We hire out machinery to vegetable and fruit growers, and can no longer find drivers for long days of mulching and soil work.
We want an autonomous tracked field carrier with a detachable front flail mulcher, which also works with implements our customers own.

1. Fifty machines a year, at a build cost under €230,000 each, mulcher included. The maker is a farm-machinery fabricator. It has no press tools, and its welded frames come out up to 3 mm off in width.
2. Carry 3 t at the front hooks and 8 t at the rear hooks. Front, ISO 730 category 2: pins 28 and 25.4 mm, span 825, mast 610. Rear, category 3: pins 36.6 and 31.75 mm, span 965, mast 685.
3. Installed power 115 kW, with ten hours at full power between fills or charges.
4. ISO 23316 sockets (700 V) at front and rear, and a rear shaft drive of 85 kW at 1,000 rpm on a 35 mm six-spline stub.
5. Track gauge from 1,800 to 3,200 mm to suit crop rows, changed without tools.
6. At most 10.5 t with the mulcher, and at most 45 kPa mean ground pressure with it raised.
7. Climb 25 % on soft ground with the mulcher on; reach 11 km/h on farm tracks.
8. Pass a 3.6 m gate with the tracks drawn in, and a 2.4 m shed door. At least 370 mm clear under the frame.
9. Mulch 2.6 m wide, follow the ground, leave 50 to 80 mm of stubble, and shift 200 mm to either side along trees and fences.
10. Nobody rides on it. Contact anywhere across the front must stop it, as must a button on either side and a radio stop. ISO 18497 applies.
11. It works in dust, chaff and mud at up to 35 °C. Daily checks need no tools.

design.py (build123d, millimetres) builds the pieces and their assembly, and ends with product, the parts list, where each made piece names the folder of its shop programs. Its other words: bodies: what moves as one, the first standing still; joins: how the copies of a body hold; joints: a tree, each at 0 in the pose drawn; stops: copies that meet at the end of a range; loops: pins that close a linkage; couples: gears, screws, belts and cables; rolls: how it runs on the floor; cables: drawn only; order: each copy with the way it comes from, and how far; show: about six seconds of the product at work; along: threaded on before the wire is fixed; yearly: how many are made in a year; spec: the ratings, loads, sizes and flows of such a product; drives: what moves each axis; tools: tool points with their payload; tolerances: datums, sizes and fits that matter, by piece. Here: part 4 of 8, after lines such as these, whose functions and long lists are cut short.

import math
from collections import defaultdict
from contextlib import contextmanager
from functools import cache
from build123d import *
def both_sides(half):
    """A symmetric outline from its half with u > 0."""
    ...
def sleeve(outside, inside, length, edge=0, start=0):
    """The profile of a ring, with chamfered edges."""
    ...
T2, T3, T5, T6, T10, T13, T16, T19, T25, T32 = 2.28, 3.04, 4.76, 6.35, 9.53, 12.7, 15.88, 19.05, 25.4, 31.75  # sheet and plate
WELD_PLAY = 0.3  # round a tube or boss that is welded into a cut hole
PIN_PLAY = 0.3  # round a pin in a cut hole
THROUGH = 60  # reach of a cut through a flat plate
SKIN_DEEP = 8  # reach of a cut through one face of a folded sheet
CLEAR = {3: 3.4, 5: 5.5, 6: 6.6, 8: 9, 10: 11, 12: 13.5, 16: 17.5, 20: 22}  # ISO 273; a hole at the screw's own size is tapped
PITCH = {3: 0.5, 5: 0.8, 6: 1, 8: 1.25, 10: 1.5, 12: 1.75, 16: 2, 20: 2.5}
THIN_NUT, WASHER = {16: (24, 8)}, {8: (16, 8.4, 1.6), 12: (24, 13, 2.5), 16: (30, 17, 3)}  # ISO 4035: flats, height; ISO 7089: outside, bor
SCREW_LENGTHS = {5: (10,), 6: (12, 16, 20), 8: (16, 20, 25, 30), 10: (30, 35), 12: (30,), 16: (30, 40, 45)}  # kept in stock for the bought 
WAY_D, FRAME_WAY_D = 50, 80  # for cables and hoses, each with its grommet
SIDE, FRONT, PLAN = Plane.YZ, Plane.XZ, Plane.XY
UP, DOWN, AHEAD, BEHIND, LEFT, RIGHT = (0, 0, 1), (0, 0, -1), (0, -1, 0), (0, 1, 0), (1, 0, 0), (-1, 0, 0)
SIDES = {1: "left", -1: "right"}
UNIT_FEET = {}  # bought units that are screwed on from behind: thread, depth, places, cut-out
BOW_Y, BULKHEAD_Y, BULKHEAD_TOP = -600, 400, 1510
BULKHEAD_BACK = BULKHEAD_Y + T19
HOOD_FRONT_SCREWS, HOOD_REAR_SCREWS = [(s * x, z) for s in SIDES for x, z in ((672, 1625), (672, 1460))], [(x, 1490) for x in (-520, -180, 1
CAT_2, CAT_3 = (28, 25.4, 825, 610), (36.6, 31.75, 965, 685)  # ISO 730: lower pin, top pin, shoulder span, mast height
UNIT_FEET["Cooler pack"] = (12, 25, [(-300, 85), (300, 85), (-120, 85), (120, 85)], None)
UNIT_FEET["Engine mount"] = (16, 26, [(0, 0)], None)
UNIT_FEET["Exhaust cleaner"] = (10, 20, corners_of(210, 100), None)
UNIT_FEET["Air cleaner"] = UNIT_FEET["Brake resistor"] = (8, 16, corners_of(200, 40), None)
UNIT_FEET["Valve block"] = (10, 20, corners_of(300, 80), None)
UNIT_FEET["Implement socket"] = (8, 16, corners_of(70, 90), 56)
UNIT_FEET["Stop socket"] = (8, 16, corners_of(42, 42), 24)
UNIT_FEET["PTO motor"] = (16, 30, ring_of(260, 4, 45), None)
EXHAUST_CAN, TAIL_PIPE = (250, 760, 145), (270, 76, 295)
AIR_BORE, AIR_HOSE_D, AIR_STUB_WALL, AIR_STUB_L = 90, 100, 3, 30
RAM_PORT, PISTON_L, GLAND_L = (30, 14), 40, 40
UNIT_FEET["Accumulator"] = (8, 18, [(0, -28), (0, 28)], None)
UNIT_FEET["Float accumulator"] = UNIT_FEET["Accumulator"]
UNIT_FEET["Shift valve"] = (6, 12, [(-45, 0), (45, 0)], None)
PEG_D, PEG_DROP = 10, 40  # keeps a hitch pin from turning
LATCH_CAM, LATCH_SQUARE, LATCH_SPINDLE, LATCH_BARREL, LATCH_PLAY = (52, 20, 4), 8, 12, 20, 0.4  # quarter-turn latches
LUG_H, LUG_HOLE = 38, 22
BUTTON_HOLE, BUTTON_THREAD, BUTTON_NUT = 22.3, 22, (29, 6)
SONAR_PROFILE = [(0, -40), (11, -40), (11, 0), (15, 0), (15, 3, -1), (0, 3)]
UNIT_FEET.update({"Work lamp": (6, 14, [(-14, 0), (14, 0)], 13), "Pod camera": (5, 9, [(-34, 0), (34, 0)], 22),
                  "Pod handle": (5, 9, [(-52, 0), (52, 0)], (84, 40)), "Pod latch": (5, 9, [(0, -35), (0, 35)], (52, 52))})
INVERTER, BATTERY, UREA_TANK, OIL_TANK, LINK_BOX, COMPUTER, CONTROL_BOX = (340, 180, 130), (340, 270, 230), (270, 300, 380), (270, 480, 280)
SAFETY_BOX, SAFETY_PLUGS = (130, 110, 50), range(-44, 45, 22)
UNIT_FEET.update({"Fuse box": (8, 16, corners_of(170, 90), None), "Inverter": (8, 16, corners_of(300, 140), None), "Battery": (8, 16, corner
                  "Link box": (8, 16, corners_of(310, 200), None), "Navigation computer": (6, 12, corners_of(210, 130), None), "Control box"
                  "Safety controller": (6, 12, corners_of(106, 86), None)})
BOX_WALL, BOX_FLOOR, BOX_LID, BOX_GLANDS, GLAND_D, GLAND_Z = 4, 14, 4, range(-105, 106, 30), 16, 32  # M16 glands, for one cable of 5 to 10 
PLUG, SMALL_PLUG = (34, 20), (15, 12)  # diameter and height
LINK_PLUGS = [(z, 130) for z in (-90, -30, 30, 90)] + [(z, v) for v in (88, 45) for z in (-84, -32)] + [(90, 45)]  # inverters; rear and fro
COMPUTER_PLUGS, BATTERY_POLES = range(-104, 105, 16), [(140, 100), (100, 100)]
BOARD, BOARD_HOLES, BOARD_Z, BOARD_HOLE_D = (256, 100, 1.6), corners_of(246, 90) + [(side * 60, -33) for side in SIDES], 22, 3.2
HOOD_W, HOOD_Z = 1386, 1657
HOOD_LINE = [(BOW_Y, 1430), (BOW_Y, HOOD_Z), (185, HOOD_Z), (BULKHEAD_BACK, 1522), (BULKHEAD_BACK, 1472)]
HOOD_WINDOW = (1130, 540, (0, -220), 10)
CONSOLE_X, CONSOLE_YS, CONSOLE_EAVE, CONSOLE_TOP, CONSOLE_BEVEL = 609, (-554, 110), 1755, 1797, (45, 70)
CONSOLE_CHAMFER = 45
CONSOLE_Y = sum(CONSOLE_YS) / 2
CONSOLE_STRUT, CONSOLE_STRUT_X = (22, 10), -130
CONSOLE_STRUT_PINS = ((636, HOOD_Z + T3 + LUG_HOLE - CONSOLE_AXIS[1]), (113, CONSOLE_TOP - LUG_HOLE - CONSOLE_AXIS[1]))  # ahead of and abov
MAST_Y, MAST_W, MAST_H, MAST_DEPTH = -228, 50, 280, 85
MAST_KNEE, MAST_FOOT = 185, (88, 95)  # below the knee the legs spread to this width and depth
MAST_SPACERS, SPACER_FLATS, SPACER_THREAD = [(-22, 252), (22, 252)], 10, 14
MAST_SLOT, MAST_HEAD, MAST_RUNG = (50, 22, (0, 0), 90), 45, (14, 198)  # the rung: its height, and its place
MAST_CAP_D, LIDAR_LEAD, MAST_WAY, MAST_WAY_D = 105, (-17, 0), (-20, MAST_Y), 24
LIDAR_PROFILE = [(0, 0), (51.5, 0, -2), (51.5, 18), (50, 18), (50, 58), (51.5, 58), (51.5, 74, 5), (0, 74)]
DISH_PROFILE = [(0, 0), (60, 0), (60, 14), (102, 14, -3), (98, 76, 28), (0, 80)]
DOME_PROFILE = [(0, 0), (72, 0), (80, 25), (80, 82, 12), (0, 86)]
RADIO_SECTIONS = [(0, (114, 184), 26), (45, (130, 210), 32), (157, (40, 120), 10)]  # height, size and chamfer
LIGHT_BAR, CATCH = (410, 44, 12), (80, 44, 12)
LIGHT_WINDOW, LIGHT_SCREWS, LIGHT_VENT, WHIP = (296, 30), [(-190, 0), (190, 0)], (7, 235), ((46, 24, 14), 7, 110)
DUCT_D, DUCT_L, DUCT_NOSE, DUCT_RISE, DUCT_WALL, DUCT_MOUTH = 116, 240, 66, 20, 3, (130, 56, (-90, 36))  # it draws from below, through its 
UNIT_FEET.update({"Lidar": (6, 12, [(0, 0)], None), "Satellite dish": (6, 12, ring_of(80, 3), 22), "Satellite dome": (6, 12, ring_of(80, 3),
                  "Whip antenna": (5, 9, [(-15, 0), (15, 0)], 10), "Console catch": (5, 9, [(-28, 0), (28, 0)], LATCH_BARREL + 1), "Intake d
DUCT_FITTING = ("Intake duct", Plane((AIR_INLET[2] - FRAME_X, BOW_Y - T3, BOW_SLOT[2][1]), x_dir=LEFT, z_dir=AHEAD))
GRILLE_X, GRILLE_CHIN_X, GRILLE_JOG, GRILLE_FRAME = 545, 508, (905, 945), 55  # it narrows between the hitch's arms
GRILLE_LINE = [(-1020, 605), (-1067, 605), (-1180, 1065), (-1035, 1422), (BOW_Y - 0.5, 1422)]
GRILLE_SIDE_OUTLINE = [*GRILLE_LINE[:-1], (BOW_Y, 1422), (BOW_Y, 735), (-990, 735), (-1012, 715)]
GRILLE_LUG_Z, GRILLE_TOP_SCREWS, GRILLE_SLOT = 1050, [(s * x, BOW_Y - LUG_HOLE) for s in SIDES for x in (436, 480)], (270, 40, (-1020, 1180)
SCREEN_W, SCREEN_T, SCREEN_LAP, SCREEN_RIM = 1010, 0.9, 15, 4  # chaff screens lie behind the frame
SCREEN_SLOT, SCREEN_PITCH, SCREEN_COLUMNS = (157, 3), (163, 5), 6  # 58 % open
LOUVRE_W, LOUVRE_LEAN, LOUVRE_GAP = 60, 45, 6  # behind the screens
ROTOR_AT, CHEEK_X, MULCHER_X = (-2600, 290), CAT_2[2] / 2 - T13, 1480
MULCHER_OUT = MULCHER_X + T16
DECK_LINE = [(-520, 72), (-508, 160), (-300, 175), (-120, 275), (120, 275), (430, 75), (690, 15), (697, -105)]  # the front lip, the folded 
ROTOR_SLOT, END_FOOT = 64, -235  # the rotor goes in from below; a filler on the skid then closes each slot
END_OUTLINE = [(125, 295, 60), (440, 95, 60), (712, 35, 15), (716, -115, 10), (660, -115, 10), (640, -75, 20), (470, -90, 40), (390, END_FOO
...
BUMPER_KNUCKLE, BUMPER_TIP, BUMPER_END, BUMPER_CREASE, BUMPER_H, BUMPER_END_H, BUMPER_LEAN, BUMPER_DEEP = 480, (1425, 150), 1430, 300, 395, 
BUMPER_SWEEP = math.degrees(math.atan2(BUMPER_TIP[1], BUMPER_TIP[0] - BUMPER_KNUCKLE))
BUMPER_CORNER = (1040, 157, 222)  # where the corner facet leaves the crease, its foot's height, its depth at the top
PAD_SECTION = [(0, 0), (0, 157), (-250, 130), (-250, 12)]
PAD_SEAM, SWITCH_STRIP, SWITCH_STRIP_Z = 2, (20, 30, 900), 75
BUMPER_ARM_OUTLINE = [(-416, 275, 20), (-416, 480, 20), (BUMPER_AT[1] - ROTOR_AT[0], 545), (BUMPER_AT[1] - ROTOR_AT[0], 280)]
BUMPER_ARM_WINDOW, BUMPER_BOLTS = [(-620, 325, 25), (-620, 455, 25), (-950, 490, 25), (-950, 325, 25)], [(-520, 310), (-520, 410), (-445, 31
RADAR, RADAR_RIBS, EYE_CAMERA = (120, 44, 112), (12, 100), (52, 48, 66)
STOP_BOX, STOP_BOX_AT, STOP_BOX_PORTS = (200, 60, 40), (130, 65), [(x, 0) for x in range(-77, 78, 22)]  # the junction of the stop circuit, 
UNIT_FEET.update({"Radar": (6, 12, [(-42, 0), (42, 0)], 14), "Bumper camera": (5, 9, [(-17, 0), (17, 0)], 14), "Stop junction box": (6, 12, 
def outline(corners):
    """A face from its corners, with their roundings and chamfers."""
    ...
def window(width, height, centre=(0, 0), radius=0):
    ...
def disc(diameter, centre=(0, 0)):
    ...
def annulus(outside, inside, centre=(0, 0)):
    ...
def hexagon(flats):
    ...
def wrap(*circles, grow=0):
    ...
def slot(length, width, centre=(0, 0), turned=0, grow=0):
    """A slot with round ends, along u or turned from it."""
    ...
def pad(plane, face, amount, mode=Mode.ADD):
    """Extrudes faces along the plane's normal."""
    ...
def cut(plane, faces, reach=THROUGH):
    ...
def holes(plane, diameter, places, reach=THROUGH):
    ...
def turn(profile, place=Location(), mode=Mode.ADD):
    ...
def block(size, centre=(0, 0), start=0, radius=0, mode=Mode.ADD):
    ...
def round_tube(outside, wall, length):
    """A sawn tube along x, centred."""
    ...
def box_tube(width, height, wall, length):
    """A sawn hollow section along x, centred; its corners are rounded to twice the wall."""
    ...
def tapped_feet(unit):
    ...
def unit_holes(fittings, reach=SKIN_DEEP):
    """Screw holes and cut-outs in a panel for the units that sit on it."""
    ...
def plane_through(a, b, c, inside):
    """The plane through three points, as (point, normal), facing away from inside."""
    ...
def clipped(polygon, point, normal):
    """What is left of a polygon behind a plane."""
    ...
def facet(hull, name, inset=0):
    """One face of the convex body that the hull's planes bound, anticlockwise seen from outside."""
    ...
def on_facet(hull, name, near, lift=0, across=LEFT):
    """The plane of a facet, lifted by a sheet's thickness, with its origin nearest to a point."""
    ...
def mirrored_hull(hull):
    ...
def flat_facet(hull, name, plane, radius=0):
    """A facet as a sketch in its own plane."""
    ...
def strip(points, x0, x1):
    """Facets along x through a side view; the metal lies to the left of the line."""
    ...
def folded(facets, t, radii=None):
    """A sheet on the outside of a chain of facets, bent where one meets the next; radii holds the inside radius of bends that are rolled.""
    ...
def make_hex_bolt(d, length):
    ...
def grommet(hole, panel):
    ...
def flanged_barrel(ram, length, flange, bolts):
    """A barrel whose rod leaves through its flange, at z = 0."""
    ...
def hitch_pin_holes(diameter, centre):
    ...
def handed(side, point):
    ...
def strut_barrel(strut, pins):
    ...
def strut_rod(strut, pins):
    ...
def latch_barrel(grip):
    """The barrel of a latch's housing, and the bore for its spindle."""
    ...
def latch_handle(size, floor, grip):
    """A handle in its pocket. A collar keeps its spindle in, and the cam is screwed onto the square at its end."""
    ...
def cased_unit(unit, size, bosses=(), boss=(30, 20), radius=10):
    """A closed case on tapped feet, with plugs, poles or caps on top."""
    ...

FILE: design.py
def make_oil_tank():
    with BuildPart() as part:
        cased_unit("Oil tank", OIL_TANK, [(0, -150), (0, -20)], (100, 45), 15)
    return part.part


def make_link_box():
    with BuildPart() as part:
        cased_unit("Link box", LINK_BOX)
        pad(SIDE.offset(-LINK_BOX[0] / 2), [disc(PLUG[0], p) for p in LINK_PLUGS], -PLUG[1])
    return part.part


def make_navigation_computer():
    with BuildPart() as part:
        cased_unit("Navigation computer", COMPUTER)
        pad(FRONT.offset(COMPUTER[1] / 2), [disc(SMALL_PLUG[0], (x, GLAND_Z)) for x in COMPUTER_PLUGS], SMALL_PLUG[1])
    return part.part


def make_safety_controller():
    with BuildPart() as part:
        cased_unit("Safety controller", SAFETY_BOX)
        for side in SIDES:
            pad(FRONT.offset(side * SAFETY_BOX[1] / 2), [disc(SMALL_PLUG[0], (x, GLAND_Z)) for x in SAFETY_PLUGS], side * SMALL_PLUG[1])
    return part.part


def make_control_box():
    length, width, height = CONTROL_BOX
    corners = UNIT_FEET["Control box"][2]
    with BuildPart() as part:
        block(CONTROL_BOX, radius=8)
        block((length - 2 * BOX_WALL, width - 2 * BOX_WALL, height), start=BOX_FLOOR, radius=4, mode=Mode.SUBTRACT)
        pad(PLAN, [window(22, 22, p, 5) for p in corners], height)
        pad(PLAN, [disc(7, p) for p in BOARD_HOLES], BOARD_Z)
        pad(PLAN.offset(BOARD_Z), [disc(3, p) for p in BOARD_HOLES], -9, Mode.SUBTRACT)
        pad(PLAN.offset(height), [disc(5, p) for p in corners], -10, Mode.SUBTRACT)
        holes(FRONT.offset(width / 2), GLAND_D, [(x, GLAND_Z) for x in BOX_GLANDS], SKIN_DEEP)
        tapped_feet("Control box")
    return part.part


def make_control_box_lid():
    with BuildPart() as part:
        block((*CONTROL_BOX[:2], BOX_LID), radius=8)
        holes(PLAN, CLEAR[5], UNIT_FEET["Control box"][2])
    return part.part


def make_stop_circuit_board():
    with BuildPart() as part:
        block(BOARD)
        holes(PLAN, BOARD_HOLE_D, BOARD_HOLES)
    return part.part


# ---- Hood, console and mast
def make_hood():
    with BuildPart() as part:
        add(folded(strip(HOOD_LINE, -HOOD_W / 2, HOOD_W / 2), T3))
        cut(PLAN.offset(HOOD_Z), window(*HOOD_WINDOW), SKIN_DEEP)
        holes(FRONT.offset(-BOW_Y), CLEAR[8], HOOD_FRONT_SCREWS, SKIN_DEEP)
        holes(FRONT.offset(-BULKHEAD_BACK), CLEAR[8], HOOD_REAR_SCREWS, SKIN_DEEP)
        unit_holes([DUCT_FITTING])
        slope = on_facet({"slope": plane_through(*((x, *HOOD_LINE[k]) for x, k in ((0, 2), (0, 3), (1, 3))), (0, 0, 0))}, "slope", (TAIL_PIPE[0], BULKHEAD_Y - EXHAUST_CAN[2], 1615))
        cut(slope, window(TAIL_PIPE[1] + 14, TAIL_PIPE[1] + 34, radius=40), SKIN_DEEP)
    return part.part


@cache
def console_hull():
    half, (across, along), core = (CONSOLE_YS[1] - CONSOLE_YS[0]) / 2, CONSOLE_BEVEL, (0, 0, CONSOLE_EAVE)
    hull = {"top": ((0, 0, CONSOLE_TOP), UP), "foot": ((0, 0, HOOD_Z + T3), DOWN)}
    for s in SIDES:
        hull[f"face {s}"], hull[f"end {s}"] = ((0, s * half, 0), (0, s, 0)), ((s * CONSOLE_X, 0, 0), (s, 0, 0))
        hull[f"face bevel {s}"] = plane_through((0, s * half, CONSOLE_EAVE), (1, s * half, CONSOLE_EAVE), (0, s * (half - along), CONSOLE_TOP), core)
        hull[f"end bevel {s}"] = plane_through((s * CONSOLE_X, 0, CONSOLE_EAVE), (s * CONSOLE_X, 1, CONSOLE_EAVE), (s * (CONSOLE_X - across), 0, CONSOLE_TOP), core)
        for end in SIDES:
            hull[f"corner {s} {end}"] = (s * (CONSOLE_X - CONSOLE_CHAMFER), end * half, 0), Vector(s, end, 0).normalized()
    return hull


def console_fittings():
    on = lambda name, *near: on_facet(console_hull(), name, near, T3, BEHIND if "end" in name else LEFT)
    return {"shell": [("Satellite dish", on("top", 452, -90, 0)), ("Satellite dome", on("top", -450, -100, 0)), ("Radio", on("top", 0, 167, 0)), ("Whip antenna", on("top", -520, 150, 0)),
                      *(("Light bar", on("face -1", s * 322, 0, 1722)) for s in SIDES), *(("Console catch", on("face bevel -1", s * 500, -297, 1776)) for s in SIDES)],
            "end": [("Light bar", on("end 1", 0, 0, 1722))]}


def console_holes(sheet):
    fittings = console_fittings()[sheet]
    unit_holes([(unit, plane) for unit, plane in fittings if unit != "Light bar"])
    for plane in (plane for unit, plane in fittings if unit == "Light bar"):
        cut(plane, [window(*LIGHT_WINDOW, radius=6), *(disc(CLEAR[6], p) for p in LIGHT_SCREWS)], SKIN_DEEP)
        holes(plane, LIGHT_VENT[0], [(LIGHT_VENT[1] * (1 if plane.origin.X < 0 else -1), 0)], SKIN_DEEP)


def make_console():
    with BuildPart() as part:
        add(folded([facet(console_hull(), name) for name in ("face -1", "face bevel -1", "top", "face bevel 1", "face 1")], T3))
        console_holes("shell")
        holes(PLAN.offset(CONSOLE_TOP), MAST_WAY_D, [(MAST_WAY[0], MAST_WAY[1] - CONSOLE_Y)], SKIN_DEEP)
    return part.part


def make_console_end():
    with BuildPart() as part:
        add(folded([facet(console_hull(), name) for name in ("end 1", "end bevel 1")], T3))
        console_holes("end")
    return part.part


def corner_seat():
    return on_facet(console_hull(), "corner 1 -1", (CONSOLE_X, 0, CONSOLE_EAVE))


def make_console_corner():
    with BuildPart() as part:
        pad(PLAN, flat_facet(console_hull(), "corner 1 -1", corner_seat()), T3)
    return part.part


def make_mast_side():
    levels = [(*MAST_FOOT, 0), (MAST_W, MAST_DEPTH, MAST_KNEE), (MAST_W, MAST_DEPTH, MAST_H)]
    foot, knee, head = ([Vector(width / 2, s * depth / 2, z) for s in (-1, 1)] for width, depth, z in levels)
    with BuildPart() as part:
        add(folded([[*foot, *knee[::-1]], [*knee, *head[::-1]]], T5))
        cut(Plane((foot[0] + knee[1]) / 2 + Vector(0, (MAST_FOOT[1] - MAST_DEPTH) / 4, 0), x_dir=BEHIND, z_dir=Vector(BEHIND).cross(knee[0] - foot[0])), slot(*MAST_SLOT), SKIN_DEEP)
        holes(SIDE, CLEAR[6], MAST_SPACERS)
    return part.part


def make_mast_head():
    with BuildPart() as part:
        pad(FRONT, window(MAST_W, MAST_HEAD), T5)
    return part.part


def make_mast_rung():
    with BuildPart() as part:
        pad(FRONT, window(MAST_W, MAST_RUNG[0]), T5)
    return part.part


def make_mast_spacer_nut():
    with BuildPart() as part:
        pad(SIDE.offset(-MAST_W / 2), hexagon(SPACER_FLATS), MAST_W)
        for side in SIDES:
            holes(SIDE.offset(side * MAST_W / 2), 6, [(0, 0)], SPACER_THREAD)
    return part.part


def make_mast_cap():
    with BuildPart() as part:
        pad(PLAN, disc(MAST_CAP_D), T5)
        unit_holes([("Lidar", PLAN)])
        holes(PLAN, 14, [LIDAR_LEAD])
    return part.part


def make_lidar():
    with BuildPart() as part:
        turn(LIDAR_PROFILE)
        tapped_feet("Lidar")
    return part.part


def make_satellite_dish():
    with BuildPart() as part:
        turn(DISH_PROFILE)
        tapped_feet("Satellite dish")
    return part.part


def make_satellite_dome():
    with BuildPart() as part:
        turn(DOME_PROFILE)
        tapped_feet("Satellite dome")
    return part.part


def make_radio():
    with BuildPart() as part:
        loft([PLAN.offset(z) * window(*size, radius=-chamfer) for z, size, chamfer in RADIO_SECTIONS], ruled=True)
        tapped_feet("Radio")
    return part.part


def make_light_bar():
    with BuildPart() as part:
        block(LIGHT_BAR, start=-T3 - LIGHT_BAR[2], radius=8)
        pad(PLAN.offset(-T3), window(*(n - 1 for n in LIGHT_WINDOW), radius=6), T3)
        pad(PLAN, [window(50, 22, (k * 57, 0), 6) for k in range(-2, 3)], 2)
        holes(PLAN, 6, LIGHT_SCREWS)
    return part.part


def make_whip_antenna():
    foot, diameter, height = WHIP
    with BuildPart() as part:
        block(foot, radius=8)
        turn([(0, 0), (diameter, 0), (diameter, 35, -2), (diameter / 2, 35), (diameter / 2, height, 3), (0, height)])
        tapped_feet("Whip antenna")
    return part.part


def catch_grip():
    """How far below its panel a catch's cam lies, under the front edge of the hood's window."""
    seat = dict(console_fittings()["shell"])["Console catch"]
    return LATCH_PLAY - seat.to_local_coords(Vector(0, HOOD_WINDOW[2][1] - HOOD_WINDOW[1] / 2 - CONSOLE_Y, HOOD_Z)).Z


def make_console_catch():
    with BuildPart() as part:
        block(CATCH, radius=6)
        pad(PLAN.offset(CATCH[2]), window(36, 28, radius=4), -6, Mode.SUBTRACT)
        pad(PLAN, disc(LATCH_BARREL), -20)
        latch_barrel(catch_grip())
        tapped_feet("Console catch")
    return part.part


def make_catch_handle():
    with BuildPart() as part:
        latch_handle((24, 14, 6), CATCH[2] - 6, catch_grip())
    return part.part


def make_console_strut_barrel():
    return strut_barrel(CONSOLE_STRUT, CONSOLE_STRUT_PINS)


def make_console_strut_rod():
    return strut_rod(CONSOLE_STRUT, CONSOLE_STRUT_PINS)


def make_intake_duct():
    """A hollow hood. The air hose is pushed into the lip of its floor."""
    def body_of(wall, mode):
        r, back, nose = DUCT_D / 2 - wall, DUCT_NOSE - DUCT_L + wall, DUCT_NOSE - wall
        turn([(0, back), (r, back, -4), (r, nose, -0.6 * r if wall else r - 1), (0, nose)], Pos(0, 0, DUCT_RISE) * Rot(0, 90, 0), mode)

    with BuildPart() as part:
        body_of(0, Mode.ADD)
        with BuildPart(mode=Mode.SUBTRACT):
            body_of(DUCT_WALL, Mode.ADD)
            split(bisect_by=PLAN.offset(DUCT_WALL), keep=Keep.TOP)
        split(bisect_by=PLAN, keep=Keep.TOP)
        pad(PLAN, [disc(16, p) for p in UNIT_FEET["Intake duct"][2]], 15)
        pad(FRONT.offset(15), window(*DUCT_MOUTH, 10), DUCT_D, Mode.SUBTRACT)
        holes(PLAN, AIR_HOSE_D, [(0, 0)], DUCT_WALL)
        tapped_feet("Intake duct")
    return part.part


# ---- Grille
def grille_facet(k):
    """The plane of the lower (1) or upper (2) facet, from its lower edge, and its height."""
    foot, head = (Vector(0, *p) for p in GRILLE_LINE[k:k + 2])
    return Plane(foot, x_dir=LEFT, z_dir=Vector(LEFT).cross(head - foot)), (head - foot).length


def chin_edge(inset=0):
    """The left edge of the lower facet, from its foot to the crease."""
    (_, foot), (_, crease), height = *GRILLE_LINE[1:3], grille_facet(1)[1]
    low, high = ((z - foot) * height / (crease - foot) + 0.4 * inset for z in GRILLE_JOG)
    return [(GRILLE_CHIN_X - inset, inset), (GRILLE_CHIN_X - inset, low), (GRILLE_X - inset, high), (GRILLE_X - inset, height + inset)]


def make_grille_chin():
    plane, _ = grille_facet(1)
    with BuildPart() as part:
        add(folded([*strip(GRILLE_LINE[:2], -GRILLE_CHIN_X, GRILLE_CHIN_X), [plane.from_local_coords((*p, 0)) for p in both_sides(chin_edge())]], T3))
        cut(plane, outline([(*p, 6) for p in both_sides(chin_edge(GRILLE_FRAME))]), SKIN_DEEP)
    return part.part

def make_grille_brow():
    plane, height = grille_facet(2)
    with BuildPart() as part:
        add(folded(strip(GRILLE_LINE[2:], -GRILLE_X, GRILLE_X), T3))
        cut(plane, window(2 * (GRILLE_X - GRILLE_FRAME), height, (0, height / 2 - GRILLE_FRAME), 6), SKIN_DEEP)
        holes(PLAN.offset(GRILLE_LINE[-1][1]), CLEAR[8], GRILLE_TOP_SCREWS, SKIN_DEEP)
    return part.part


def grille_side(side):
    corners, (low, high) = [Vector(0, *p) for p in GRILLE_SIDE_OUTLINE], GRILLE_JOG
    band = lambda foot, top: clipped(clipped(corners, Vector(0, 0, foot), Vector(DOWN)), Vector(0, 0, top), Vector(UP))[::-side]
    widen = lambda p: Vector(side * (GRILLE_X if p.Z > (low + high) / 2 else GRILLE_CHIN_X), p.Y, p.Z)
    with BuildPart() as part:
        add(folded([map(widen, band(*zs)) for zs in ((0, low), GRILLE_JOG, (high, HOOD_Z))], T3))
        cut(SIDE.offset(side * GRILLE_X), slot(*GRILLE_SLOT), SKIN_DEEP)
    return part.part


def make_left_grille_side():
    return grille_side(1)


def make_right_grille_side():
    return grille_side(-1)


def chaff_screen(foot, top):
    """Slotted sheet, which lies against the inside of a facet."""
    across, up = SCREEN_PITCH
    rows = int((top - foot - 2 * SCREEN_RIM) / up)
    slots = [window(*SCREEN_SLOT, (across * (i - (SCREEN_COLUMNS - 1) / 2), (foot + top) / 2 + up * (j - (rows - 1) / 2))) for i in range(SCREEN_COLUMNS) for j in range(rows)]
    with BuildPart() as part:
        pad(PLAN, Face(window(SCREEN_W, top - foot, (0, (foot + top) / 2)).outer_wire(), [s.outer_wire() for s in slots]), -SCREEN_T)
    return part.part


def make_lower_chaff_screen():
    return chaff_screen(GRILLE_FRAME - SCREEN_LAP, grille_facet(1)[1] - SCREEN_T / 2)


def make_upper_chaff_screen():
    return chaff_screen(SCREEN_T / 2, grille_facet(2)[1] - GRILLE_FRAME + SCREEN_LAP)


def louvre(half):
    with BuildPart() as part:
        block((2 * half, LOUVRE_W, T3), (0, LOUVRE_W / 2), -T3)
    return part.part


def make_louvre():
    return louvre(GRILLE_X)


def make_short_louvre():
    return louvre(GRILLE_CHIN_X)


# ---- Mulcher housing
def deck_facet(k, near):
    """The outside of one facet of the mulcher's deck, at y = near."""
    (y0, z0), (y1, z1) = DECK_LINE[k:k + 2]
    return Plane((0, near, z0 + (z1 - z0) * (near - y0) / (y1 - y0)), x_dir=LEFT, z_dir=(0, z0 - z1, y1 - y0)).offset(T5)


COMB_SEAT, SHELF_SEAT = deck_facet(3, -30), deck_facet(1, SHELF_AT).offset(-T5)
CUTTER_SEAT = SHELF_SEAT.offset(-SHELF_BOX[1] - 2 * T13)


def make_mulcher_deck():
    with BuildPart() as part:
        add(folded(strip(DECK_LINE[1:-1], -MULCHER_X, MULCHER_X), T5))
        holes(COMB_SEAT, CLEAR[12], [(x, 0) for x in BAR_SCREWS], SKIN_DEEP)
    return part.part


def deck_edge(line):
    with BuildPart() as part:
        block((2 * MULCHER_X, math.dist(*line), T5))
    return part.part


def make_front_lip():
    return deck_edge(DECK_LINE[:2])


def make_roller_scraper():
    return deck_edge(DECK_LINE[-2:])


def end_plate_holes():
    holes(SIDE, 16, FLANGE_BOLTS + ROLLER_ARM_BOLTS)
    holes(SIDE, 12, SKID_BOLTS)


def make_right_end_plate():
    with BuildPart() as part:
        pad(SIDE, outline([*END_OUTLINE, (-125, 295, 60)]), T16)
        end_plate_holes()
        holes(SIDE, FLAP_ROD_D + PIN_PLAY, [FLAP_ROD_AT])
        holes(SIDE, 12, PARKING_HOLES)
    return part.part


def make_left_end_plate():
    with BuildPart() as part:
        pad(SIDE, outline([*END_OUTLINE[1:], *MOTOR_STAND]), T16)
        end_plate_holes()
        (low, high), (y, z) = MOTOR_TRAVEL, MULCHER_MOTOR_AT
        for width, (u, v) in ((MOTOR_NOSE[0] + PIN_PLAY, (0, 0)), *((CLEAR[16], p) for p in MOTOR_FOOT_BOLTS)):
            cut(SIDE, slot(width + high - low, width, (y + u, z + v + (low + high) / 2), 90))
        holes(SIDE, CLEAR[8], [*guard_screws(), FLAP_ROD_AT])
        holes(SIDE, GLAND_HOLE, [GUARD_WAY])
    return part.part


def make_guard_grommet():
    with BuildPart() as part:
        grommet(GLAND_HOLE, T16)
    return part.part


def make_jack_lug():
    with BuildPart() as part:
        block((*JACK_LUG, T19), (JACK_LUG[0] / 2, 0))
        holes(PLAN, 16, [(JACK_OUT, 0)])
    return part.part


def make_skid():
    with BuildPart() as part:
        pad(SIDE, outline(SKID_OUTLINE), T13)
        holes(SIDE, CLEAR[12], SKID_BOLTS + SLOT_FILLER_BOLTS)
    return part.part


def make_slot_filler():
    """It reaches up behind the bearing housing, close under the journal."""
    half = ROTOR_SLOT / 2 - SLOT_PLAY
    with BuildPart() as part:
        pad(SIDE, outline(both_sides([(half, END_FOOT), (half, SLOT_FILLER_TOP, -2)])), T16)
        holes(SIDE, JOURNAL_D + 6, [(0, 0)])
        holes(SIDE, 12, SLOT_FILLER_BOLTS)
    return part.part


def make_roller_arm():
    with BuildPart() as part:
        pad(SIDE, outline(ROLLER_ARM_OUTLINE), T16)
        holes(SIDE, CLEAR[16], [(y + k * HEIGHT_STEP[0], z + k * HEIGHT_STEP[1]) for y, z in ROLLER_ARM_BOLTS for k in (-1, 0, 1)])
        holes(SIDE.shift_origin((0, *ROLLER_AT)), 16, OVAL_BOLTS)
        holes(SIDE, ROLLER_JOURNAL_D + 6, [ROLLER_AT])
    return part.part


def make_shelf_wall():
    with BuildPart() as part:
        pad(FRONT.offset(-T5 / 2), window(2 * MULCHER_X, SHELF_BOX[1], (0, -SHELF_BOX[1] / 2)), T5)
    return part.part


def make_bar_shelf():
    with BuildPart() as part:
        block((2 * MULCHER_X, SHELF_W, T13))
        holes(PLAN, 12, [(x, 0) for x in CUTTER_SCREWS])
    return part.part


def make_cutting_bar():
    (back, edge), (away, toward) = CUTTER_EDGES, CUTTER_TRAVEL
    with BuildPart() as part:
        pad(SIDE.offset(-BAR_L / 2), outline([(back, 0), (edge, 0), (edge, T13, -CUTTER_BEVEL), (back, T13)]), BAR_L)
        cut(PLAN, [slot(CLEAR[12] + toward - away, CLEAR[12], (x, -(away + toward) / 2), 90) for x in CUTTER_SCREWS])
    return part.part


def make_toothed_bar():
    pitch = BAR_L / COMB_TEETH
    teeth = [c for k in range(COMB_TEETH) for c in ((pitch * k - BAR_L / 2, -COMB_W / 2 + 10), (pitch * (k + 0.5) - BAR_L / 2, -COMB_W / 2 + 10 - COMB_TOOTH))]
    with BuildPart() as part:
        pad(PLAN, outline([*teeth, (BAR_L / 2, -COMB_W / 2 + 10), (BAR_L / 2, COMB_W / 2), (-BAR_L / 2, COMB_W / 2)]), T13)
        holes(PLAN, 12, [(x, 0) for x in BAR_SCREWS])
    return part.part


def make_flap():
    with BuildPart() as part:
        pad(FRONT.offset(FLAP_EYE[0] / 2), window(FLAP_W, FLAP_DROP + FLAP_RISE, (0, (FLAP_RISE - FLAP_DROP) / 2)), T3)
    return part.part


def make_flap_eye():
    with BuildPart() as part:
        round_tube(*FLAP_EYE, FLAP_W)
    return part.part


def make_flap_hanger():
    wall = [SHELF_SEAT.from_local_coords((0, -SHELF_BOX[0] / 2, w)) for w in (0, -FLAP_HANGER_DEEP)]
    with BuildPart() as part:
        pad(SIDE.offset(-T5 / 2), outline([*DECK_LINE[:2], *((p.Y, p.Z) for p in wall)]), T5)
        holes(SIDE, FLAP_ROD_D + 1, [FLAP_ROD_AT])
    return part.part


def make_flap_rod():
    tap, drill, tapped, drilled = ROD_THREAD
    with BuildPart() as part:
        pad(SIDE.offset(-FLAP_ROD_L / 2), disc(FLAP_ROD_D), FLAP_ROD_L)
        turn([(0, 0), (tap / 2, 0), (tap / 2, tapped), (drill / 2, tapped), (drill / 2, drilled), (0, drilled + 0.3 * drill)], at((FLAP_ROD_L / 2, 0, 0), RIGHT), Mode.SUBTRACT)
    return part.part


def shift_bracket(k, facet_number):
    feet, (y, z) = [tuple(deck_facet(facet_number, n).origin)[1:] for n in BRACKET_FEET[k]], SHIFT_TUBES[k]
    with BuildPart() as part:
        pad(SIDE, outline([*feet, (y + 70, z - 60, 40), (y + 70, z + 70, 65), (y - 80, z + 70, 65)]), T13)
        holes(SIDE, SHIFT_TUBE[0] + PIN_PLAY, [(y, z)])
        holes(SIDE, 12, [(y, z - FLAG_DROP)])
    return part.part


def make_front_bracket():
    return shift_bracket(0, 1)


def make_rear_bracket():
    return shift_bracket(1, 4)


def make_carrier_tube():
    with BuildPart() as part:
        round_tube(*SHIFT_TUBE, SHIFT_TUBE_L)
    return part.part


def make_tube_flag():
    with BuildPart() as part:
        pad(SIDE, outline(both_sides([(FLAG_W / 2, -FLAG_DROP - FLAG_W / 2, 20), (FLAG_W / 2, -SHIFT_TUBE[0] / 4)])), T10)
        holes(SIDE, SHIFT_TUBE[0], [(0, 0)])
        holes(SIDE, CLEAR[12], [(0, -FLAG_DROP)])
    return part.part


def make_tube_plug():
    (outside, wall), (deep, head, squeeze) = SHIFT_TUBE, TUBE_PLUG
    bore = outside / 2 - wall + squeeze
    with BuildPart() as part:
        turn([(0, 0), (bore - 6, 0), (bore - 6, -deep), (bore, -deep, -1.5), (bore, 0), (outside / 2 - 1, 0), (outside / 2 - 1, head), (0, head)])
    return part.part


def make_shift_sleeve():
    with BuildPart() as part:
        round_tube(*SHIFT_SLEEVE, SHIFT_SLEEVE_L)
    return part.part


def make_slide_bush():
    (outside, wall), (length, flange), bore = SHIFT_SLEEVE, SLIDE_BUSH, (SHIFT_TUBE[0] + SLIDE_PLAY) / 2
    with BuildPart() as part:
        turn([(bore, -length), (outside / 2 - wall, -length, -1), (outside / 2 - wall, 0), (outside / 2, 0), (outside / 2, flange), (bore, flange, -1)])
    return part.part


def make_shift_barrel():
    with BuildPart() as part:
        flanged_barrel(SHIFT_RAM, SHIFT_RAM_L, SHIFT_RAM_FLANGE, SHIFT_RAM_BOLTS)
    return part.part


def make_shift_rod():
    """Its collar bears on the lug at z = 0."""
    (_, bore, rod), (collar, high), (stud, reach) = SHIFT_RAM, SHIFT_COLLAR, SHIFT_STUD
    length = SHIFT_LUG_X - CHEEK_X - T13 - SHIFT_RAM_FLANGE[2] + GLAND_L + PISTON_L + SIDE_SHIFT[1]
    with BuildPart() as part:
        turn([(0, -length), (bore / 2 - 0.05, -length), (bore / 2 - 0.05, PISTON_L - length), (rod / 2, PISTON_L - length), (rod / 2, -high), (collar / 2, -high), (collar / 2, 0),
              (stud / 2, 0), (stud / 2, reach, -1), (0, reach)])
    return part.part


def make_shift_lug():
    with BuildPart() as part:
        pad(SIDE, outline(SHIFT_LUG_OUTLINE), T19)
        holes(SIDE, CLEAR[16] + 2, [SHIFT_RAM_AT])
    return part.part


def make_shift_gusset():
    with BuildPart() as part:
        pad(FRONT.offset(-T10 / 2), outline(SHIFT_GUSSET_OUTLINE), T10)
    return part.part


def make_hitch_lug():
    with BuildPart() as part:
        pad(SIDE, wrap((*SHIFT_TUBES[1], SHIFT_SLEEVE[0] / 2 + 18), (*LOWER_PIN, PEG_DROP + 20)), T13)
        holes(SIDE, SHIFT_SLEEVE[0] + WELD_PLAY, SHIFT_TUBES[1:])
        hitch_pin_holes(CAT_2[0], LOWER_PIN)
    return part.part


def make_headstock_cheek():
    with BuildPart() as part:
        pad(SIDE, outline(CHEEK_OUTLINE), T13)
        holes(SIDE, SHIFT_SLEEVE[0] + WELD_PLAY, SHIFT_TUBES)
        holes(SIDE, SHIFT_RAM[0] + 1, [SHIFT_RAM_AT])
        holes(SIDE.shift_origin((0, *SHIFT_RAM_AT)), 12, SHIFT_RAM_BOLTS)
        holes(SIDE, CAT_2[0] + PIN_PLAY, [LOWER_PIN])
        holes(SIDE, CLEAR[16], BUMPER_BOLTS)
        holes(SIDE, WAY_D, [CHEEK_WAY])
        cut(SIDE, disc(*CHEEK_EYE))
        unit_holes([("Data recorder", SIDE.shift_origin((0, *RECORDER_AT)))], THROUGH)
    return part.part


def make_cheek_grommet():
    with BuildPart() as part:
        grommet(WAY_D, T13)
    return part.part


def make_gable():
    with BuildPart() as part:
        pad(FRONT.offset(-T10 / 2), outline(GABLE_OUTLINE), T10)
        holes(FRONT, GABLE_HOLE_D, GABLE_HOLES)
        holes(FRONT, 8, GABLE_SCREWS)
    return part.part


def make_gable_cover():
    with BuildPart() as part:
        pad(FRONT, outline(GABLE_COVER_OUTLINE), T3)
        holes(FRONT, GABLE_HOLE_D, GABLE_HOLES)
        holes(FRONT, CLEAR[8], GABLE_SCREWS)
    return part.part


def make_verge():
    with BuildPart() as part:
        pad(PLAN, window(VERGE_L, VERGE_W, radius=5), T6)
    return part.part


def make_ridge_plate():
    with BuildPart() as part:
        pad(SIDE, outline(RIDGE_OUTLINE), T13)
        holes(SIDE, CAT_2[1] + PIN_PLAY, RIDGE_HOLES)
        cut(SIDE, [slot(*s) for s in RIDGE_SLOTS])
        hitch_pin_holes(CAT_2[1], MAST_PIN)
    return part.part


def make_headstock_roof():
    ridge, eave = Vector(0, RIDGE_X, ROOF_LINE[0][1]), Vector(0, *ROOF_LINE[1])
    with BuildPart() as part:
        add(folded(strip([tuple(ridge)[1:], *ROOF_LINE[1:]], -ROOF_L / 2, ROOF_L / 2), T3))
        holes(Plane((ridge + eave) / 2, x_dir=LEFT, z_dir=Vector(LEFT).cross(eave - ridge)), ROOF_HOLE_D, [(x, 0) for x in ROOF_HOLES], SKIN_DEEP)
    return part.part


def make_ridge_strap():
    width, foot, top = RIDGE_STRAP
    with BuildPart() as part:
        add(folded(strip([(-RIDGE_X, foot), (-RIDGE_X, top), (RIDGE_X, top), (RIDGE_X, foot)], -width / 2, width / 2), T3))
    return part.part


def make_parking_stand():
    with BuildPart() as part:
        box_tube(*STAND, STAND_L)
        holes(FRONT, CLEAR[12], [(x - STAND_L / 2, 0) for x in STAND_HOLES])
        holes(PLAN, CLEAR[12], [(x - STAND_L / 2, 0) for x in STAND_BOLTS])
    return part.part


def make_stand_holder():
    feet = [tuple(deck_facet(4, STAND_AT[1] + dy).origin)[1:] for dy in (-45, 45)]
    with BuildPart() as part:
        pad(SIDE, outline([*feet, (feet[1][0], 390, 15), (feet[0][0], 390, 15)]), T13)
        holes(SIDE, 12, [(STAND_AT[1], STAND_FOOT + z) for z in STAND_BOLTS])
    return part.part


# ---- Rotor, roller and belt drive
def make_drum_tube():
    with BuildPart() as part:
        round_tube(TUBE_D, TUBE_WALL, TUBE_L)
    return part.part


def stub_profile(drive, diameter=JOURNAL_D):
    """A journal whose plug is welded into the tube; z = 0 is the tube's end."""
    plug, end, shoulder = TUBE_D / 2 - TUBE_WALL - 0.05, JOURNAL_END - TUBE_L / 2, MULCHER_X - TUBE_L / 2 - 5
    nose = [(diameter / 2, PULLEY_X - TUBE_L / 2, -1), (PULLEY_BORE / 2, PULLEY_X - TUBE_L / 2), (PULLEY_BORE / 2, SHAFT_END - TUBE_L / 2, -1), (0, SHAFT_END - TUBE_L / 2)] if drive else [(diameter / 2, end, -1), (0, end)]
    return [(0, -PLUG_T - 5), (plug, -PLUG_T - 5, -1), (plug, -5, -1), (42, -5), (42, shoulder, -1), (diameter / 2, shoulder), *nose]


def make_journal():
    with BuildPart() as part:
        turn(stub_profile(False))
    return part.part


def make_roller_journal():
    with BuildPart() as part:
        turn(stub_profile(False, ROLLER_JOURNAL_D))
    return part.part


def key_face(z):
    return window(KEY[0], KEY[2], (0, z), KEY[0] / 2 - 0.01)


KEY_Z = PULLEY_X + PULLEY_W / 2


def make_drive_journal():
    with BuildPart() as part:
        turn(stub_profile(True))
        pad(FRONT.offset(PULLEY_BORE / 2 - KEY_DEEP), key_face(KEY_Z - TUBE_L / 2), KEY[1], Mode.SUBTRACT)
    return part.part


def make_key():
    with BuildPart() as part:
        pad(FRONT.offset(PULLEY_BORE / 2 - KEY_DEEP), key_face(0), KEY[1])
    return part.part


def make_flail_holder():
    with BuildPart() as part:
        pad(SIDE, outline(HOLDER_OUTLINE), T16)
        holes(SIDE, TUBE_D, [(0, 0)])
        holes(SIDE, 16.5, [(0, FLAIL_PIVOT)])
    return part.part


def make_balance_weight():
    with BuildPart() as part:
        pad(SIDE.offset(-T25 / 2), outline(WEIGHT_OUTLINE), T25)
        holes(SIDE, TUBE_D, [(0, 0)])
    return part.part


def make_trim_weight():
    with BuildPart() as part:
        pad(SIDE.offset(-T19 / 2), outline(TRIM_OUTLINE), T19)
        holes(SIDE, TUBE_D, [(0, 0)])
    return part.part


def make_flail():
    diameter, width = FLAIL_EYE
    with BuildPart() as part:
        pad(SIDE.offset(-FLAIL_W / 2), outline(FLAIL_OUTLINE), FLAIL_W)
        pad(SIDE.offset(-width / 2), wrap((0, 0, diameter / 2), (-6, 36, 13)), width)
        holes(SIDE, FLAIL_BUSH[0] + 0.4, [(0, 0)])
    return part.part


def make_flail_bush():
    with BuildPart() as part:
        turn(sleeve(*FLAIL_BUSH, start=-FLAIL_BUSH[2] / 2))
    return part.part


def make_flail_bolt():
    return make_hex_bolt(*FLAIL_BOLT[:2])


def make_bearing_housing():
    with BuildPart() as part:
        block(FLANGE_UNIT, radius=14)
        turn(sleeve(FLANGE_BOSS[0], 0, FLANGE_BOSS[1], 4))
        turn([(0, 0), (42, 0), (42, INSERT[1]), (INSERT[0] / 2, INSERT[1]), (INSERT[0] / 2, 42), (42, 42), (42, FLANGE_BOSS[1]), (0, FLANGE_BOSS[1])], mode=Mode.SUBTRACT)
        holes(PLAN, CLEAR[16], FLANGE_BOLTS)
    return part.part


def make_bearing_insert():
    diameter, start, length = INSERT
    with BuildPart() as part:
        turn([(JOURNAL_D / 2, 2), (40, 2), (40, start + 0.05), (diameter / 2 - 0.03, start + 0.05), (diameter / 2 - 0.03, 41.95), (40, 41.95), (40, length, -1), (JOURNAL_D / 2, length)])
    return part.part


def make_roller_housing():
    (length, width, flange, high), (seat, start, _) = OVAL_UNIT, OVAL_INSERT
    ears = [(*p, length / 2 - abs(p[0])) for p in OVAL_BOLTS]
    with BuildPart() as part:
        pad(PLAN, wrap(ears[0], (0, 0, width / 2), ears[1], (0, 0, width / 2)), flange)
        turn(sleeve(width - 6, 0, high, 4))
        turn([(0, 0), (35, 0), (35, start), (seat / 2, start), (seat / 2, high - 6), (35, high - 6), (35, high), (0, high)], mode=Mode.SUBTRACT)
        holes(PLAN, CLEAR[16], OVAL_BOLTS)
    return part.part


def make_roller_insert():
    (diameter, start, length), bore, end = OVAL_INSERT, ROLLER_JOURNAL_D / 2, OVAL_UNIT[3] - 6.05
    with BuildPart() as part:
        turn([(bore, 2), (33, 2), (33, start + 0.05), (diameter / 2 - 0.03, start + 0.05), (diameter / 2 - 0.03, end), (33, end), (33, length, -1), (bore, length)])
    return part.part


def make_motor_flange():
    with BuildPart() as part:
        pad(PLAN, annulus(MOTOR_FLANGE_D, MOTOR_NOSE[0] + PIN_PLAY), -T19)
        unit_holes([("Mulcher motor", PLAN)], THROUGH)
    return part.part


def make_motor_neck():
    with BuildPart() as part:
        round_tube(*MOTOR_NECK, MOTOR_NECK_L)
    return part.part


def make_motor_foot():
    with BuildPart() as part:
        block((MOTOR_FOOT, MOTOR_FOOT, T25), radius=24)
        holes(PLAN, MOTOR_NOSE[0] + 2, [(0, 0)])
        holes(PLAN, MOTOR_FOOT_NOTCH, UNIT_FEET["Mulcher motor"][2])
        holes(PLAN, 16, MOTOR_FOOT_BOLTS)
    return part.part


def make_mulcher_motor():
    nose, reach = MOTOR_NOSE[0], MULCHER_X + MOTOR_NOSE[1] - MOTOR_FACE_X
    with BuildPart() as part:
        turn([(25.05, -reach), (nose / 2, -reach, -3), (nose / 2, 0), (MULCHER_MOTOR_D / 2, 0), (MULCHER_MOTOR_D / 2, 60), (MULCHER_MOTOR_D / 2 - 8, 60), (MULCHER_MOTOR_D / 2 - 8, MULCHER_MOTOR_L, -12), (0, MULCHER_MOTOR_L),
              (0, 340), (95, 340), (95, 70), (25.05, 70)])
        block(TERMINAL_BOX, (MULCHER_MOTOR_D / 2, 0), TERMINAL_BOX_AT, 8)
        tapped_feet("Mulcher motor")
    return part.part


def make_mulcher_motor_rotor():
    with BuildPart() as part:
        turn([(0, MOTOR_FACE_X - SHAFT_END), (PULLEY_BORE / 2, MOTOR_FACE_X - SHAFT_END, -1), (PULLEY_BORE / 2, 70.5), (94, 70.5), (94, 339.5), (0, 339.5)])
        pad(FRONT.offset(PULLEY_BORE / 2 - KEY_DEEP), key_face(MOTOR_FACE_X - KEY_Z), KEY[1], Mode.SUBTRACT)
    return part.part


def groove_section(z):
    top, root, deep = GROOVE
    return [(PULLEY_D / 2, z - top / 2), (PULLEY_D / 2 - deep, z - root / 2), (PULLEY_D / 2 - deep, z + root / 2), (PULLEY_D / 2, z + top / 2)]


def make_pulley():
    bore = PULLEY_BORE / 2 - 0.03  # with its taper bush drawn tight
    with BuildPart() as part:
        turn([(bore, -PULLEY_W / 2), (PULLEY_D / 2, -PULLEY_W / 2), *(c for z in GROOVES for c in groove_section(z)), (PULLEY_D / 2, PULLEY_W / 2), (bore, PULLEY_W / 2)])
        cut(PLAN, window(KEY[0], 2 * (KEY[1] - KEY_DEEP + 0.3), (0, -PULLEY_BORE / 2)))
        cut(PLAN, window(KEY[0], 6, (0, 2 - PULLEY_BORE / 2)))
    return part.part


def make_v_belt():
    section = [*(c for z in GROOVES for c in groove_section(z)), (PULLEY_D / 2 + 3, GROOVES[-1] + GROOVE[0] / 2), (PULLEY_D / 2 + 3, GROOVES[0] - GROOVE[0] / 2)]
    face, span = Plane.XZ * outline(section), MULCHER_MOTOR_AT[1]
    half = [Solid.revolve(face, 180, -Axis.Z), Solid.extrude(face, (0, span, 0))]
    with BuildPart() as part:
        add([*half, *(Pos(0, span, 0) * Rot(0, 0, 180) * s for s in half)])
    return part.part


@cache
def guard_hull():
    corners, core = list(GUARD_OUTLINE.values()), (MULCHER_OUT + 50, 0, 200)
    hull = {name: plane_through((0, *a), (1, *a), (0, *b), core) for name, a, b in zip(GUARD_OUTLINE, corners, [*corners[1:], corners[0]])}
    (y0, z0), (y1, z1) = corners[:2]
    hull["bevel"] = plane_through((GUARD_X - GUARD_BEVEL, y0, z0), (GUARD_X - GUARD_BEVEL, y1, z1), (GUARD_X, y0 + GUARD_BEVEL, z0), core)
    return {**hull, "face": ((GUARD_X, 0, 0), LEFT), "plate": ((MULCHER_OUT, 0, 0), RIGHT)}


def guard_lugs():
    for wall, near in GUARD_LUGS:
        seat = on_facet(guard_hull(), wall, (MULCHER_OUT, *near))
        yield Plane(seat.origin, x_dir=-seat.z_dir.cross(Vector(LEFT)), z_dir=LEFT)


def guard_screws():
    return [tuple(lug.from_local_coords((0, LUG_HOLE, 0)))[1:] for lug in guard_lugs()]


GUARD_STOP = on_facet(guard_hull(), "top", (MULCHER_OUT + 30, -170, 660), T2)


def make_guard_top():
    with BuildPart() as part:
        add(folded([facet(guard_hull(), name) for name in ("front", "top")], T2))
        holes(GUARD_STOP, BUTTON_HOLE, [(0, 0)], SKIN_DEEP)
    return part.part


def make_guard_foot():
    with BuildPart() as part:
        add(folded([facet(guard_hull(), name) for name in ("rear", "rear foot", "bottom", "front foot")], T2))
    return part.part


def make_guard_face():
    with BuildPart() as part:
        add(folded([facet(guard_hull(), name) for name in ("bevel", "face")], T2))
    return part.part


def make_data_recorder():
    with BuildPart() as part:
        cased_unit("Data recorder", RECORDER)
    return part.part


# ---- Bumper
@cache
def bumper_hull(side):
    """The planes round one wing (side 1 or -1) or round the middle (0)."""
    knuckle, tip, core = Vector(BUMPER_KNUCKLE, 0, 0), Vector(*BUMPER_TIP, 0), (BUMPER_KNUCKLE, BUMPER_DEEP - 10, 100)
    along, seam, lift = (tip - knuckle).normalized(), Vector(BEHIND).rotate(Axis.Z, BUMPER_SWEEP / 2), lambda z: Vector(0, 0, z)
    mitre, brow = seam.cross(Vector(UP)), knuckle + seam * (BUMPER_LEAN / seam.Y) + lift(BUMPER_H)
    if side == 0:
        cut_ends = {"mitre": (knuckle, mitre)}
        return {"face": ((0, 0, 0), AHEAD), "band": plane_through(lift(BUMPER_CREASE), knuckle + lift(BUMPER_CREASE), brow, core), "top": (brow, UP), "bottom": (knuckle, DOWN),
                "back": ((0, BUMPER_DEEP, 0), BEHIND), **cut_ends, "other mitre": mirrored_hull(cut_ends)["mitre"]}
    start, foot, depth = BUMPER_CORNER
    hull = {"face": plane_through(knuckle, tip, tip + lift(1), core), "band": plane_through(knuckle + lift(BUMPER_CREASE), tip + lift(BUMPER_CREASE), brow, core),
            "top": plane_through(brow, brow + seam, (BUMPER_END, depth, BUMPER_END_H), core), "bottom": (knuckle, DOWN), "back": (knuckle + seam * (BUMPER_DEEP / seam.Y), Vector(UP).cross(along)),
            "corner": plane_through(knuckle + along * ((start - BUMPER_KNUCKLE) / along.X) + lift(BUMPER_CREASE), tip + lift(foot), (BUMPER_END, depth, BUMPER_END_H), core),
            "end": ((BUMPER_END, 0, 0), LEFT), "mitre": (knuckle, -mitre)}
    return hull if side > 0 else mirrored_hull(hull)


def bumper_fittings(side):
    on = lambda name, *near, across=LEFT: on_facet(bumper_hull(side), name, handed(side or 1, near), T3, across)
    if side == 0:
        return {"sensors": [("Ultrasonic sensor", on("band", s * 292, 15, 358)) for s in SIDES], "units": [("Stop junction box", PLAN.shift_origin((*STOP_BOX_AT, 0)))]}
    return {"sensors": [("Ultrasonic sensor", on("band", 880, 78, 345))], "corner": [("Ultrasonic sensor", on("corner", 1372, 195, 322))], "end": [("Stop button", on("end", BUMPER_END, 232, 318, across=BEHIND))],
            "units": [("Radar", on("top", 1362, 226, 367)), *[("Bumper camera", on("top", 1152, 185, 373))] * (side < 0)]}

def bumper_shell(side):
    with BuildPart() as part:
        add(folded([facet(bumper_hull(side), name) for name in ("bottom", "face", "band", "top")], T3))
        unit_holes(bumper_fittings(side)["units"])
        for _, plane in bumper_fittings(side)["sensors"]:
            holes(plane, BUTTON_HOLE, [(0, 0)], SKIN_DEEP)
        holes(strip_seat(side), 14, [(0, 0)], SKIN_DEEP)
    return part.part


def make_bumper_middle():
    return bumper_shell(0)


def make_left_bumper_wing():
    return bumper_shell(1)


def make_right_bumper_wing():
    return bumper_shell(-1)


def bumper_plate(name):
    """A flat plate of the wing's end, about its button hole."""
    with BuildPart() as part:
        pad(PLAN, flat_facet(bumper_hull(1), name, bumper_fittings(1)[name][0][1].offset(-T3), 4), T3)
        holes(PLAN, BUTTON_HOLE, [(0, 0)])
    return part.part


def make_bumper_corner():
    return bumper_plate("corner")


def make_bumper_end():
    return bumper_plate("end")


def make_bumper_arm():
    with BuildPart() as part:
        pad(SIDE, outline(BUMPER_ARM_OUTLINE), T13)
        cut(SIDE, outline(BUMPER_ARM_WINDOW))
        holes(SIDE, CLEAR[16], BUMPER_BOLTS)
    return part.part


WING_L = math.dist((BUMPER_KNUCKLE, 0), BUMPER_TIP)


def pad_seat(side):
    """The middle of the face that a pad is bonded to, at its lower edge."""
    middle = (0, 0, 0) if side == 0 else (side * (BUMPER_KNUCKLE + BUMPER_TIP[0]) / 2, BUMPER_TIP[1] / 2, 0)
    return Plane(Pos(*middle) * Rot(0, 0, side * BUMPER_SWEEP) * Pos(0, -T3, 0))


def strip_seat(side):
    return Plane(pad_seat(side).location * Pos(0, 0, SWITCH_STRIP_Z) * Rot(90, 0, 0))


def pad_cuts(side):
    """Place and mitre of the two ends of a pad."""
    half = (WING_L if side else 2 * BUMPER_KNUCKLE) / 2 - PAD_SEAM
    return [(s * half, s * (0 if s == side else BUMPER_SWEEP / 2)) for s in (-1, 1)]


def pad_section():
    deep, high, _ = SWITCH_STRIP
    return [PAD_SECTION[0], (0, SWITCH_STRIP_Z - high / 2), (-deep, SWITCH_STRIP_Z - high / 2), (-deep, SWITCH_STRIP_Z + high / 2), (0, SWITCH_STRIP_Z + high / 2), *PAD_SECTION[1:]]


def bumper_pad(side):
    with BuildPart() as part:
        pad(SIDE.offset(-WING_L), outline(pad_section()), 2 * WING_L)
        for x, mitre in pad_cuts(side):
            split(bisect_by=Plane((x, 0, 0), z_dir=Vector(math.copysign(1, x), 0, 0).rotate(Axis.Z, mitre)), keep=Keep.BOTTOM)
    return part.part


def make_middle_pad():
    return bumper_pad(0)


def make_left_pad():
    return bumper_pad(1)


def make_right_pad():
    return bumper_pad(-1)


def make_contact_strip():
    deep, high, length = SWITCH_STRIP
    with BuildPart() as part:
        pad(SIDE.offset(-length / 2), outline([(0, -high / 2 + 1), (0, high / 2 - 1), (-deep, high / 2 - 1, 10), (-deep, -high / 2 + 1, 10)]), length)
    return part.part


def make_stop_junction_box():
    with BuildPart() as part:
        cased_unit("Stop junction box", STOP_BOX, STOP_BOX_PORTS, SMALL_PLUG, 6)
        pad(SIDE.offset(STOP_BOX[0] / 2), disc(SMALL_PLUG[0] + 5, (0, STOP_BOX[2] / 2)), SMALL_PLUG[1])
    return part.part


def make_ultrasonic_sensor():
    with BuildPart() as part:
        turn(SONAR_PROFILE)
    return part.part


def make_radar():
    with BuildPart() as part:
        block(RADAR, radius=5)
        pad(FRONT.offset(RADAR[1] / 2), window(RADAR[0] - 30, RADAR[2] - 45, (0, RADAR[2] / 2), 5), 3)
        pad(FRONT.offset(RADAR[1] / 2), [window(RADAR[0] - 12, 5, (0, z)) for z in RADAR_RIBS], 3)
        tapped_feet("Radar")
    return part.part


def make_bumper_camera():
    with BuildPart() as part:
        block(EYE_CAMERA, radius=8)
        pad(FRONT.offset(EYE_CAMERA[1] / 2), disc(32, (0, EYE_CAMERA[2] - 24)), 8)
        tapped_feet("Bumper camera")
    return part.part


# ---- Putting it together: each put() places a copy, and notes its body, its joins and its step of the order
PLACES, BODIES, JOINS, ORDER = defaultdict(list), defaultdict(list, frame=[]), [], []
JOINTS, DRIVES, LOOPS, COUPLES, STOPS = [], [], [], [], []
MADE, BOUGHT = {}, {}
open_groups, open_bodies = [ORDER], ["frame"]
S355, S235, DC01, CRMO, C45, WEAR = "structural steel S355", "mild steel S235", "steel DC01", "alloy steel 42CrMo4", "steel C45", "wear steel 450 HB"
BLACK, GREY, SLATE, POD_GREY, POD_WHITE, GREEN = "#232527 paint", "#484d54 paint", "#3a4658 paint", "#5a5a5e paint", "#b9c2ce paint", "#2c9a38 paint"


def made(material, finish, *pieces):
    for piece in pieces:
        MADE[piece] = {"folder": piece.lower().replace(" ", "_"), "material": material, "finish": finish}


def bought(piece, name, material, finish, grams=None, threads=(), **more):
    threads = list(threads)
    if piece in UNIT_FEET:
        d, depth, places, _ = UNIT_FEET[piece]
        threads += [thread(d, (*p, 0), (*p, depth)) for p in places]
    BOUGHT[piece] = {"bought": name, "material": material, "finish": finish, **({"grams": grams} if grams else {}), **({"threads": threads} if threads else {}), **more}


def thread(d, start, end, male=False, pitch=None):
    return {"male": male, "d": d, "pitch": pitch or PITCH[d], "from": list(start), "to": list(end)}


def at(origin, axis=UP, across=None):
    """A place with its z along an axis."""
    return Plane(origin, z_dir=axis, x_dir=across or (BEHIND if abs(Vector(axis).X) > 0.9 else None)).location


def slab(side, x, thickness):
    """The place of a side-view plate whose inner face is x from the middle."""
    return Pos(x if side > 0 else -x - thickness, 0, 0)


def flipped(plane, thickness):
    """The place of a flat plate, turned over for the other side of the machine."""
    other = lambda v: Vector(-v.X, v.Y, v.Z)
    return Plane(other(plane.origin + plane.z_dir * thickness), x_dir=other(plane.x_dir), z_dir=-other(plane.z_dir)).location


def numbers(vector):
    return [round(v, 4) for v in Vector(vector)]


def copy_of(piece, place, on=None):
    PLACES[piece].append(place.location if isinstance(place, Plane) else place)
    BODIES[on or open_bodies[-1]].append(name := f"{piece}-{len(PLACES[piece])}")
    return name


def way_in(way, travel):
    """One straight move, or a list of them from the place outward."""
    return {"path": [numbers(move) for move in way]} if isinstance(way, list) else {"from": numbers(way), "travel": travel}


def step(names, way, travel=None, **more):
    open_groups[-1].append({"put": names, **(way_in(way, travel) if way is not None and open_groups[-1] else {}), **more})


def put(piece, place=Location(), way=UP, travel=300, **joins):
    """One copy in a step of its own; weld=, press= or glue= name the copies that it is joined to."""
    name = copy_of(piece, place)
    step([name], way, travel)
    JOINS.extend([name, other, how] for how, others in joins.items() for other in ([others] if isinstance(others, str) else others))
    return name


def put_all(piece, places, way, travel, **joins):
    names = [copy_of(piece, place) for place in places]
    step(names, way, travel)
    JOINS.extend([name, other, how] for name in names for how, others in joins.items() for other in ([others] if isinstance(others, str) else others))
    return names


def put_unit(parts, way, travel=None):
    """The parts of one bought unit, each as (piece, place, body)."""
    names = [copy_of(*part) for part in parts]
    step(names, way, travel)
    return names


@contextmanager
def group(name, way=UP, travel=500):
    """What is built aside first, and then comes in as one."""
    open_groups.append([])
    yield
    steps = open_groups.pop()
    open_groups[-1].append({"group": name, "steps": steps})
    first = all("group" in s for s in open_groups[-1])
    open_groups[-1].append({"put": ["@" + name], **({} if first else way_in(way, travel))})


@contextmanager
def body(name):
    open_bodies.append(name)
    yield
    open_bodies.pop()


def screws(kind, d, length, plane, places, reach=5, nuts=False):
    """Screws whose heads bear on a plane. Those that get no lock nut get thread lock, or below M8 a nylon patch."""
    piece = f"{kind} M{d}x{length}" + ("" if nuts else ", thread lock" if d >= 8 else ", nylon patch")
    BOUGHT[piece] = {"bought": {"Cap screw": "ISO4762", "Button screw": "ISO7380", "Hex bolt": "ISO4017"}[kind] + f" M{d}x{length}", **({"finish": "zinc steel"} if kind == "Hex bolt" else {})}
    plane = plane if isinstance(plane, Plane) else Plane(plane)
    return put_all(piece, [plane.location * Pos(*p) for p in places], plane.z_dir, length + reach)


def bolted(kind, d, length, plane, places, grip):
    """Screws through a grip, and their lock nuts."""
    screws(kind, d, length, plane, places, nuts=True)
    plane = plane if isinstance(plane, Plane) else Plane(plane)
    BOUGHT[f"Lock nut M{d}"] = {"bought": f"ISO7040 M{d}"}
    put_all(f"Lock nut M{d}", [plane.location * Pos(*p, -grip) * Rot(180, 0, 0) for p in places], -plane.z_dir, length - grip + 5)


def washers(d, plane, places, travel=20):
    """Washers on a plane. Returns the plane of their upper faces."""
    BOUGHT[f"Washer M{d}"] = {"bought": f"ISO7089 M{d}"}
    put_all(f"Washer M{d}", [plane.location * Pos(*p) for p in places], plane.z_dir, travel)
    return plane.offset(WASHER[d][2])


def facing(side, x, places):
    """The plane at x that looks toward one side, and side-view places as it sees them."""
    return Plane((x, 0, 0), x_dir=BEHIND, z_dir=(side, 0, 0)), [(y, side * z) for y, z in places]


def screw_from_behind(unit, plane, panel, reach=5):
    """The screws that pass through a panel into a unit's tapped feet."""
    d, depth, places, _ = UNIT_FEET[unit]
    length = max(n for n in SCREW_LENGTHS[d] if n <= panel + depth - 1)
    screws("Cap screw", d, length, Plane(plane.offset(-panel).origin, x_dir=plane.x_dir, z_dir=-plane.z_dir), [(u, -v) for u, v in places], reach)


def mount(fittings, panel, reach=5):
    for unit, plane in fittings:
        put(unit, plane, plane.z_dir, 80)
        screw_from_behind(unit, plane, panel, reach)


def pin_head(grip, centre, side):
    """The place of a pin along x about a centre, put in from one side, with its -y downward."""
    return at(Vector(centre) + Vector(side * grip / 2, 0, 0), (side, 0, 0), (0, side, 0))
